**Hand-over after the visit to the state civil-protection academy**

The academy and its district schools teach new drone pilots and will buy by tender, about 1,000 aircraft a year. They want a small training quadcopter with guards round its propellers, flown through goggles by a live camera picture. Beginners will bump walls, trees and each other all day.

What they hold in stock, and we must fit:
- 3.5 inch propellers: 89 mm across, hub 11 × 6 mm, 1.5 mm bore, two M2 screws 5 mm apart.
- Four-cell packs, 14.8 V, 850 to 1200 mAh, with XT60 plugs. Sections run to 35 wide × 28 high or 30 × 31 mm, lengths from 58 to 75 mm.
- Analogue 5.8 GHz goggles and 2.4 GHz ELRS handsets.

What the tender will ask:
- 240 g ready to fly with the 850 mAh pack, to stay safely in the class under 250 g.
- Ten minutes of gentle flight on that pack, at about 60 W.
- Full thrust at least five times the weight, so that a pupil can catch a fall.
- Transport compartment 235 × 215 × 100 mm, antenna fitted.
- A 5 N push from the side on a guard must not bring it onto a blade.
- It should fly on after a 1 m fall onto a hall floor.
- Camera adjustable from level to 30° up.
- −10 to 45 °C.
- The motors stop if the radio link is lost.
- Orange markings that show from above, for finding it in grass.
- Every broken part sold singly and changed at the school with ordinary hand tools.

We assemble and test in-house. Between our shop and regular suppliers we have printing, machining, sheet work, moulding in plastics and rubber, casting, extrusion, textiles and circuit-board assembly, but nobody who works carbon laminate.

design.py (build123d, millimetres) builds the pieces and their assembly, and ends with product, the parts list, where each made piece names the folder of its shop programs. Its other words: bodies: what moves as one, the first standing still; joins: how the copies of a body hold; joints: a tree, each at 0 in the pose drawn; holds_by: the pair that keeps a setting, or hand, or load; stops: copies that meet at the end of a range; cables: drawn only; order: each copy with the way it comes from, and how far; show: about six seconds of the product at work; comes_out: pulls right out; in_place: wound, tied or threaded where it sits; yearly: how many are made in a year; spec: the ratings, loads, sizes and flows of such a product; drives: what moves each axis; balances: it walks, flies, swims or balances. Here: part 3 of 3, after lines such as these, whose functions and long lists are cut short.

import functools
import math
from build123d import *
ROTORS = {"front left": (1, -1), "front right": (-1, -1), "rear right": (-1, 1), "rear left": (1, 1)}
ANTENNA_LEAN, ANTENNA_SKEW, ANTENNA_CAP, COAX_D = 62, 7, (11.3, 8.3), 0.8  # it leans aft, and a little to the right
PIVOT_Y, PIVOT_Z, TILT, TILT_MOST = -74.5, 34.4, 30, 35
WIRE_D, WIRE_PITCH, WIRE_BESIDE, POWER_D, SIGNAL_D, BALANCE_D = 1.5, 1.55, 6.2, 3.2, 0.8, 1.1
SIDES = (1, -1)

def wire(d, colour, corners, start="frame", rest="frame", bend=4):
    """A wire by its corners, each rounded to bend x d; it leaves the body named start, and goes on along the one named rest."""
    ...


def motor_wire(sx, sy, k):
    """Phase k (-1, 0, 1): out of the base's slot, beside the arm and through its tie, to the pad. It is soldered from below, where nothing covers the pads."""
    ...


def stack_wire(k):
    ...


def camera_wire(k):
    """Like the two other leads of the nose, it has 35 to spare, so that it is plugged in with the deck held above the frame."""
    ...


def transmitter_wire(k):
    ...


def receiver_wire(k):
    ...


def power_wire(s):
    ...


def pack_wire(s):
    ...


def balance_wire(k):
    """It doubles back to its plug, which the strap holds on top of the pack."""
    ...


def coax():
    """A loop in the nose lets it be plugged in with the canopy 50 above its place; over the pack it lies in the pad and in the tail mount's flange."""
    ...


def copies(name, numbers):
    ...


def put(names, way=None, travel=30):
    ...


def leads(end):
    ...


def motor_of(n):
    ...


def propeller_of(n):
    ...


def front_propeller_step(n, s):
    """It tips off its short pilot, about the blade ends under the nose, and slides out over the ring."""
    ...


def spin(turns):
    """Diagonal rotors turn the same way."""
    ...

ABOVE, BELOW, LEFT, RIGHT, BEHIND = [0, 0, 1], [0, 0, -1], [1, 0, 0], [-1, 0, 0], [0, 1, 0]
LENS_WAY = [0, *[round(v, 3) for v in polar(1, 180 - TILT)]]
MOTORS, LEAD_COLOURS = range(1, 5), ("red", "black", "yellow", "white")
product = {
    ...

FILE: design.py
    # Rails: VBAT from the pack, 14.8 V and 64 A, by the keyed XT60 (60 A) and two 14 AWG leads to the speed controller. All four motors at full throttle draw 50 A.
    #   As on all such aircraft, the pack has no fuse or protection board. VBAT goes on through a 1 A fuse and the eight-way lead (0.3 A) to the flight controller, whose buzzer and overlay warn at 14 V.
    #   10 V, 0.1 A, for the gate drivers and 3.3 V, 2 A, from the speed controller's own regulators; 5 V, 2 A, and 3.3 V, 0.6 A, from the flight controller's.
    # Motors 1 to 4: a DRV8300 and six MOSFETs each on the speed controller, by three 24 AWG wires. No brake or encoder: the idle phase gives the rotor's place.
    # Gyro, accelerometer and barometer: on the flight controller. Battery current: shunt on the speed controller, by the eight-way lead.
    # Camera: a three-way lead (5 V, video to the overlay chip). Video transmitter: five ways (5 V, video with its own ground, serial). Receiver: four ways (4.5 V, serial). Antenna: coax from the transmitter.
    # Stop: no button. The radio's arm switch or a lost link stops all four drives; pulling the XT60 isolates them.
    "cables": [
        *[motor_wire(sx, sy, k) for sx, sy in ROTORS.values() for k in (-1, 0, 1)],
        *[wire(POWER_D, colour, power_wire(s), bend=3.3) for s, colour in zip(SIDES, LEAD_COLOURS)],
        *[wire(POWER_D, colour, pack_wire(s), "battery", bend=3.3) for s, colour in zip(SIDES, LEAD_COLOURS)],
        *[wire(BALANCE_D, "black", balance_wire(k), "battery", "battery", 3.4) for k in range(5)],
        *[wire(SIGNAL_D, colour, stack_wire(k)) for k, colour in enumerate(LEAD_COLOURS[:2] + ("white",) * 6)],
        *[wire(SIGNAL_D, colour, camera_wire(k), "camera", bend=3.4) for k, colour in enumerate(LEAD_COLOURS[:3])],
        *[wire(SIGNAL_D, colour, transmitter_wire(k)) for k, colour in enumerate(("red", "black", "yellow", "black", "white"))],
        *[wire(SIGNAL_D, colour, receiver_wire(k)) for k, colour in enumerate(LEAD_COLOURS)],
        wire(COAX_D, "black", coax(), bend=3.2),
    ],
    "order": [
        {"group": "speed controller", "steps": [put("Speed controller-1"), put("Stack socket-1", ABOVE, 5), put("Capacitor-1", ABOVE, 10), put(copies("Grommet", 4), ABOVE, 8)]},
        {"group": "flight controller", "steps": [put("Flight controller-1"), put(["Stack socket-2", *leads("socket")], ABOVE, 5), put(copies("Grommet", range(5, 9)), ABOVE, 8)]},
        {"group": "camera", "steps": [put(["Camera-1", "Camera lens-1"]), put("Lens hood-1", LENS_WAY, 12), put("Camera pad-1", LEFT, 8), put("Camera pad-2", RIGHT, 8)]},
        {"group": "canopy", "steps": [put("Canopy-1"), put("Tail mount-1", BELOW, 40), put("Oval trim-1", ABOVE, 5), put("Warning label-1", LEFT, 10), put("Warning label-2", RIGHT, 10), put("Video antenna-1", ABOVE, 12), put("Battery pad-1", BELOW, 30)]},
        {"group": "left plate", "steps": [put("Nose plate left-1"), put("Foam tape-2", RIGHT, 10), put("Radio receiver-1", RIGHT, 10)]},
        {"group": "deck", "steps": [
            put("Battery tray-1"), put("Foam tape-1", ABOVE, 10), put("Video transmitter-1", ABOVE, 10),
            put("Cross tie-1", LEFT, 45), put("@left plate", LEFT), put("Cross tie-2", RIGHT, 10), put("Chin-1", RIGHT, 35), put("Cheek left-1", LEFT, 12), put(copies("Nose screw", 2), LEFT, 15),
            put("@camera", ABOVE), put("Pivot screw-1", LEFT, 20),
            put("Nose plate right-1", RIGHT), put("Cheek right-1", RIGHT, 12), put(copies("Nose screw", (3, 4)), RIGHT, 15), put("Pivot screw-2", RIGHT, 20), put(copies("Nose inlay", 2), ABOVE, 5),
            {"put": ["Battery strap-1"], "in_place": "tied"}]},
        put("Base plate-1"), put([*copies("Foam tape", (3, 4)), *copies("Thermal pad", 2)], ABOVE, 10),
        put(copies("Stack screw", 4), BELOW, 25), put("@speed controller", ABOVE, 25), put("@flight controller", ABOVE, 15), put(copies("Stack nut", 4), ABOVE, 10),
        put("Battery socket-1", ABOVE, 10), {"put": ["Socket tie-1"], "in_place": "tied"},
        put(copies("Stack plug", 2), RIGHT, 10),
        put(copies("Standoff", 4), ABOVE), put(copies("Frame screw", 4), BELOW, 10),
        put(["Guard left-1", "Guard right-1"], ABOVE),
        *[put(motor_of(n), ABOVE) for n in MOTORS], put(copies("Motor screw", 16), BELOW, 10), put(copies("Foot", 4), BELOW, 8),
        {"put": copies("Wire tie", 4), "in_place": "tied"},
        {"put": ["Camera plug-1", "Transmitter plug-1"], "path": [[0, -3.5, 0], [0, 0, 15]]}, {"put": ["Receiver plug-1"], "path": [[0, 3.5, 0], [0, 0, 15]]},  # from above, with the deck held over the frame
        put("@deck", ABOVE), put(copies("Tray screw", 4), ABOVE, 15),
        put("@canopy", ABOVE, 40), put([*copies("Front trim", 2), *copies("Rear trim", 2)], ABOVE, 20), put(copies("Canopy screw", 4), ABOVE, 20),
        front_propeller_step(1, 1), front_propeller_step(2, -1), put([propeller_of(3), propeller_of(4)], ABOVE, 45),
        put(copies("Propeller screw", 8), ABOVE, 20),
        put("Battery-1", BEHIND, 75), put("Balance plug-1", BEHIND, 12), put("Battery plug-1", BEHIND, 10),
    ],
    "show": [
        {"move": {"camera tilt": -TILT}, "seconds": 0.8},
        {"move": {"camera tilt": 0}, "seconds": 0.8},
        {"move": spin(1), "seconds": 1.2, "steady": True},
        {"move": spin(9), "seconds": 3.4, "steady": True},
    ],
    "spec": {"grams": 240, "volts": 14.8, "watts": 60, "run_hours": 0.167, "celsius": [-10, 45], "size": [211, 194, None]},
}
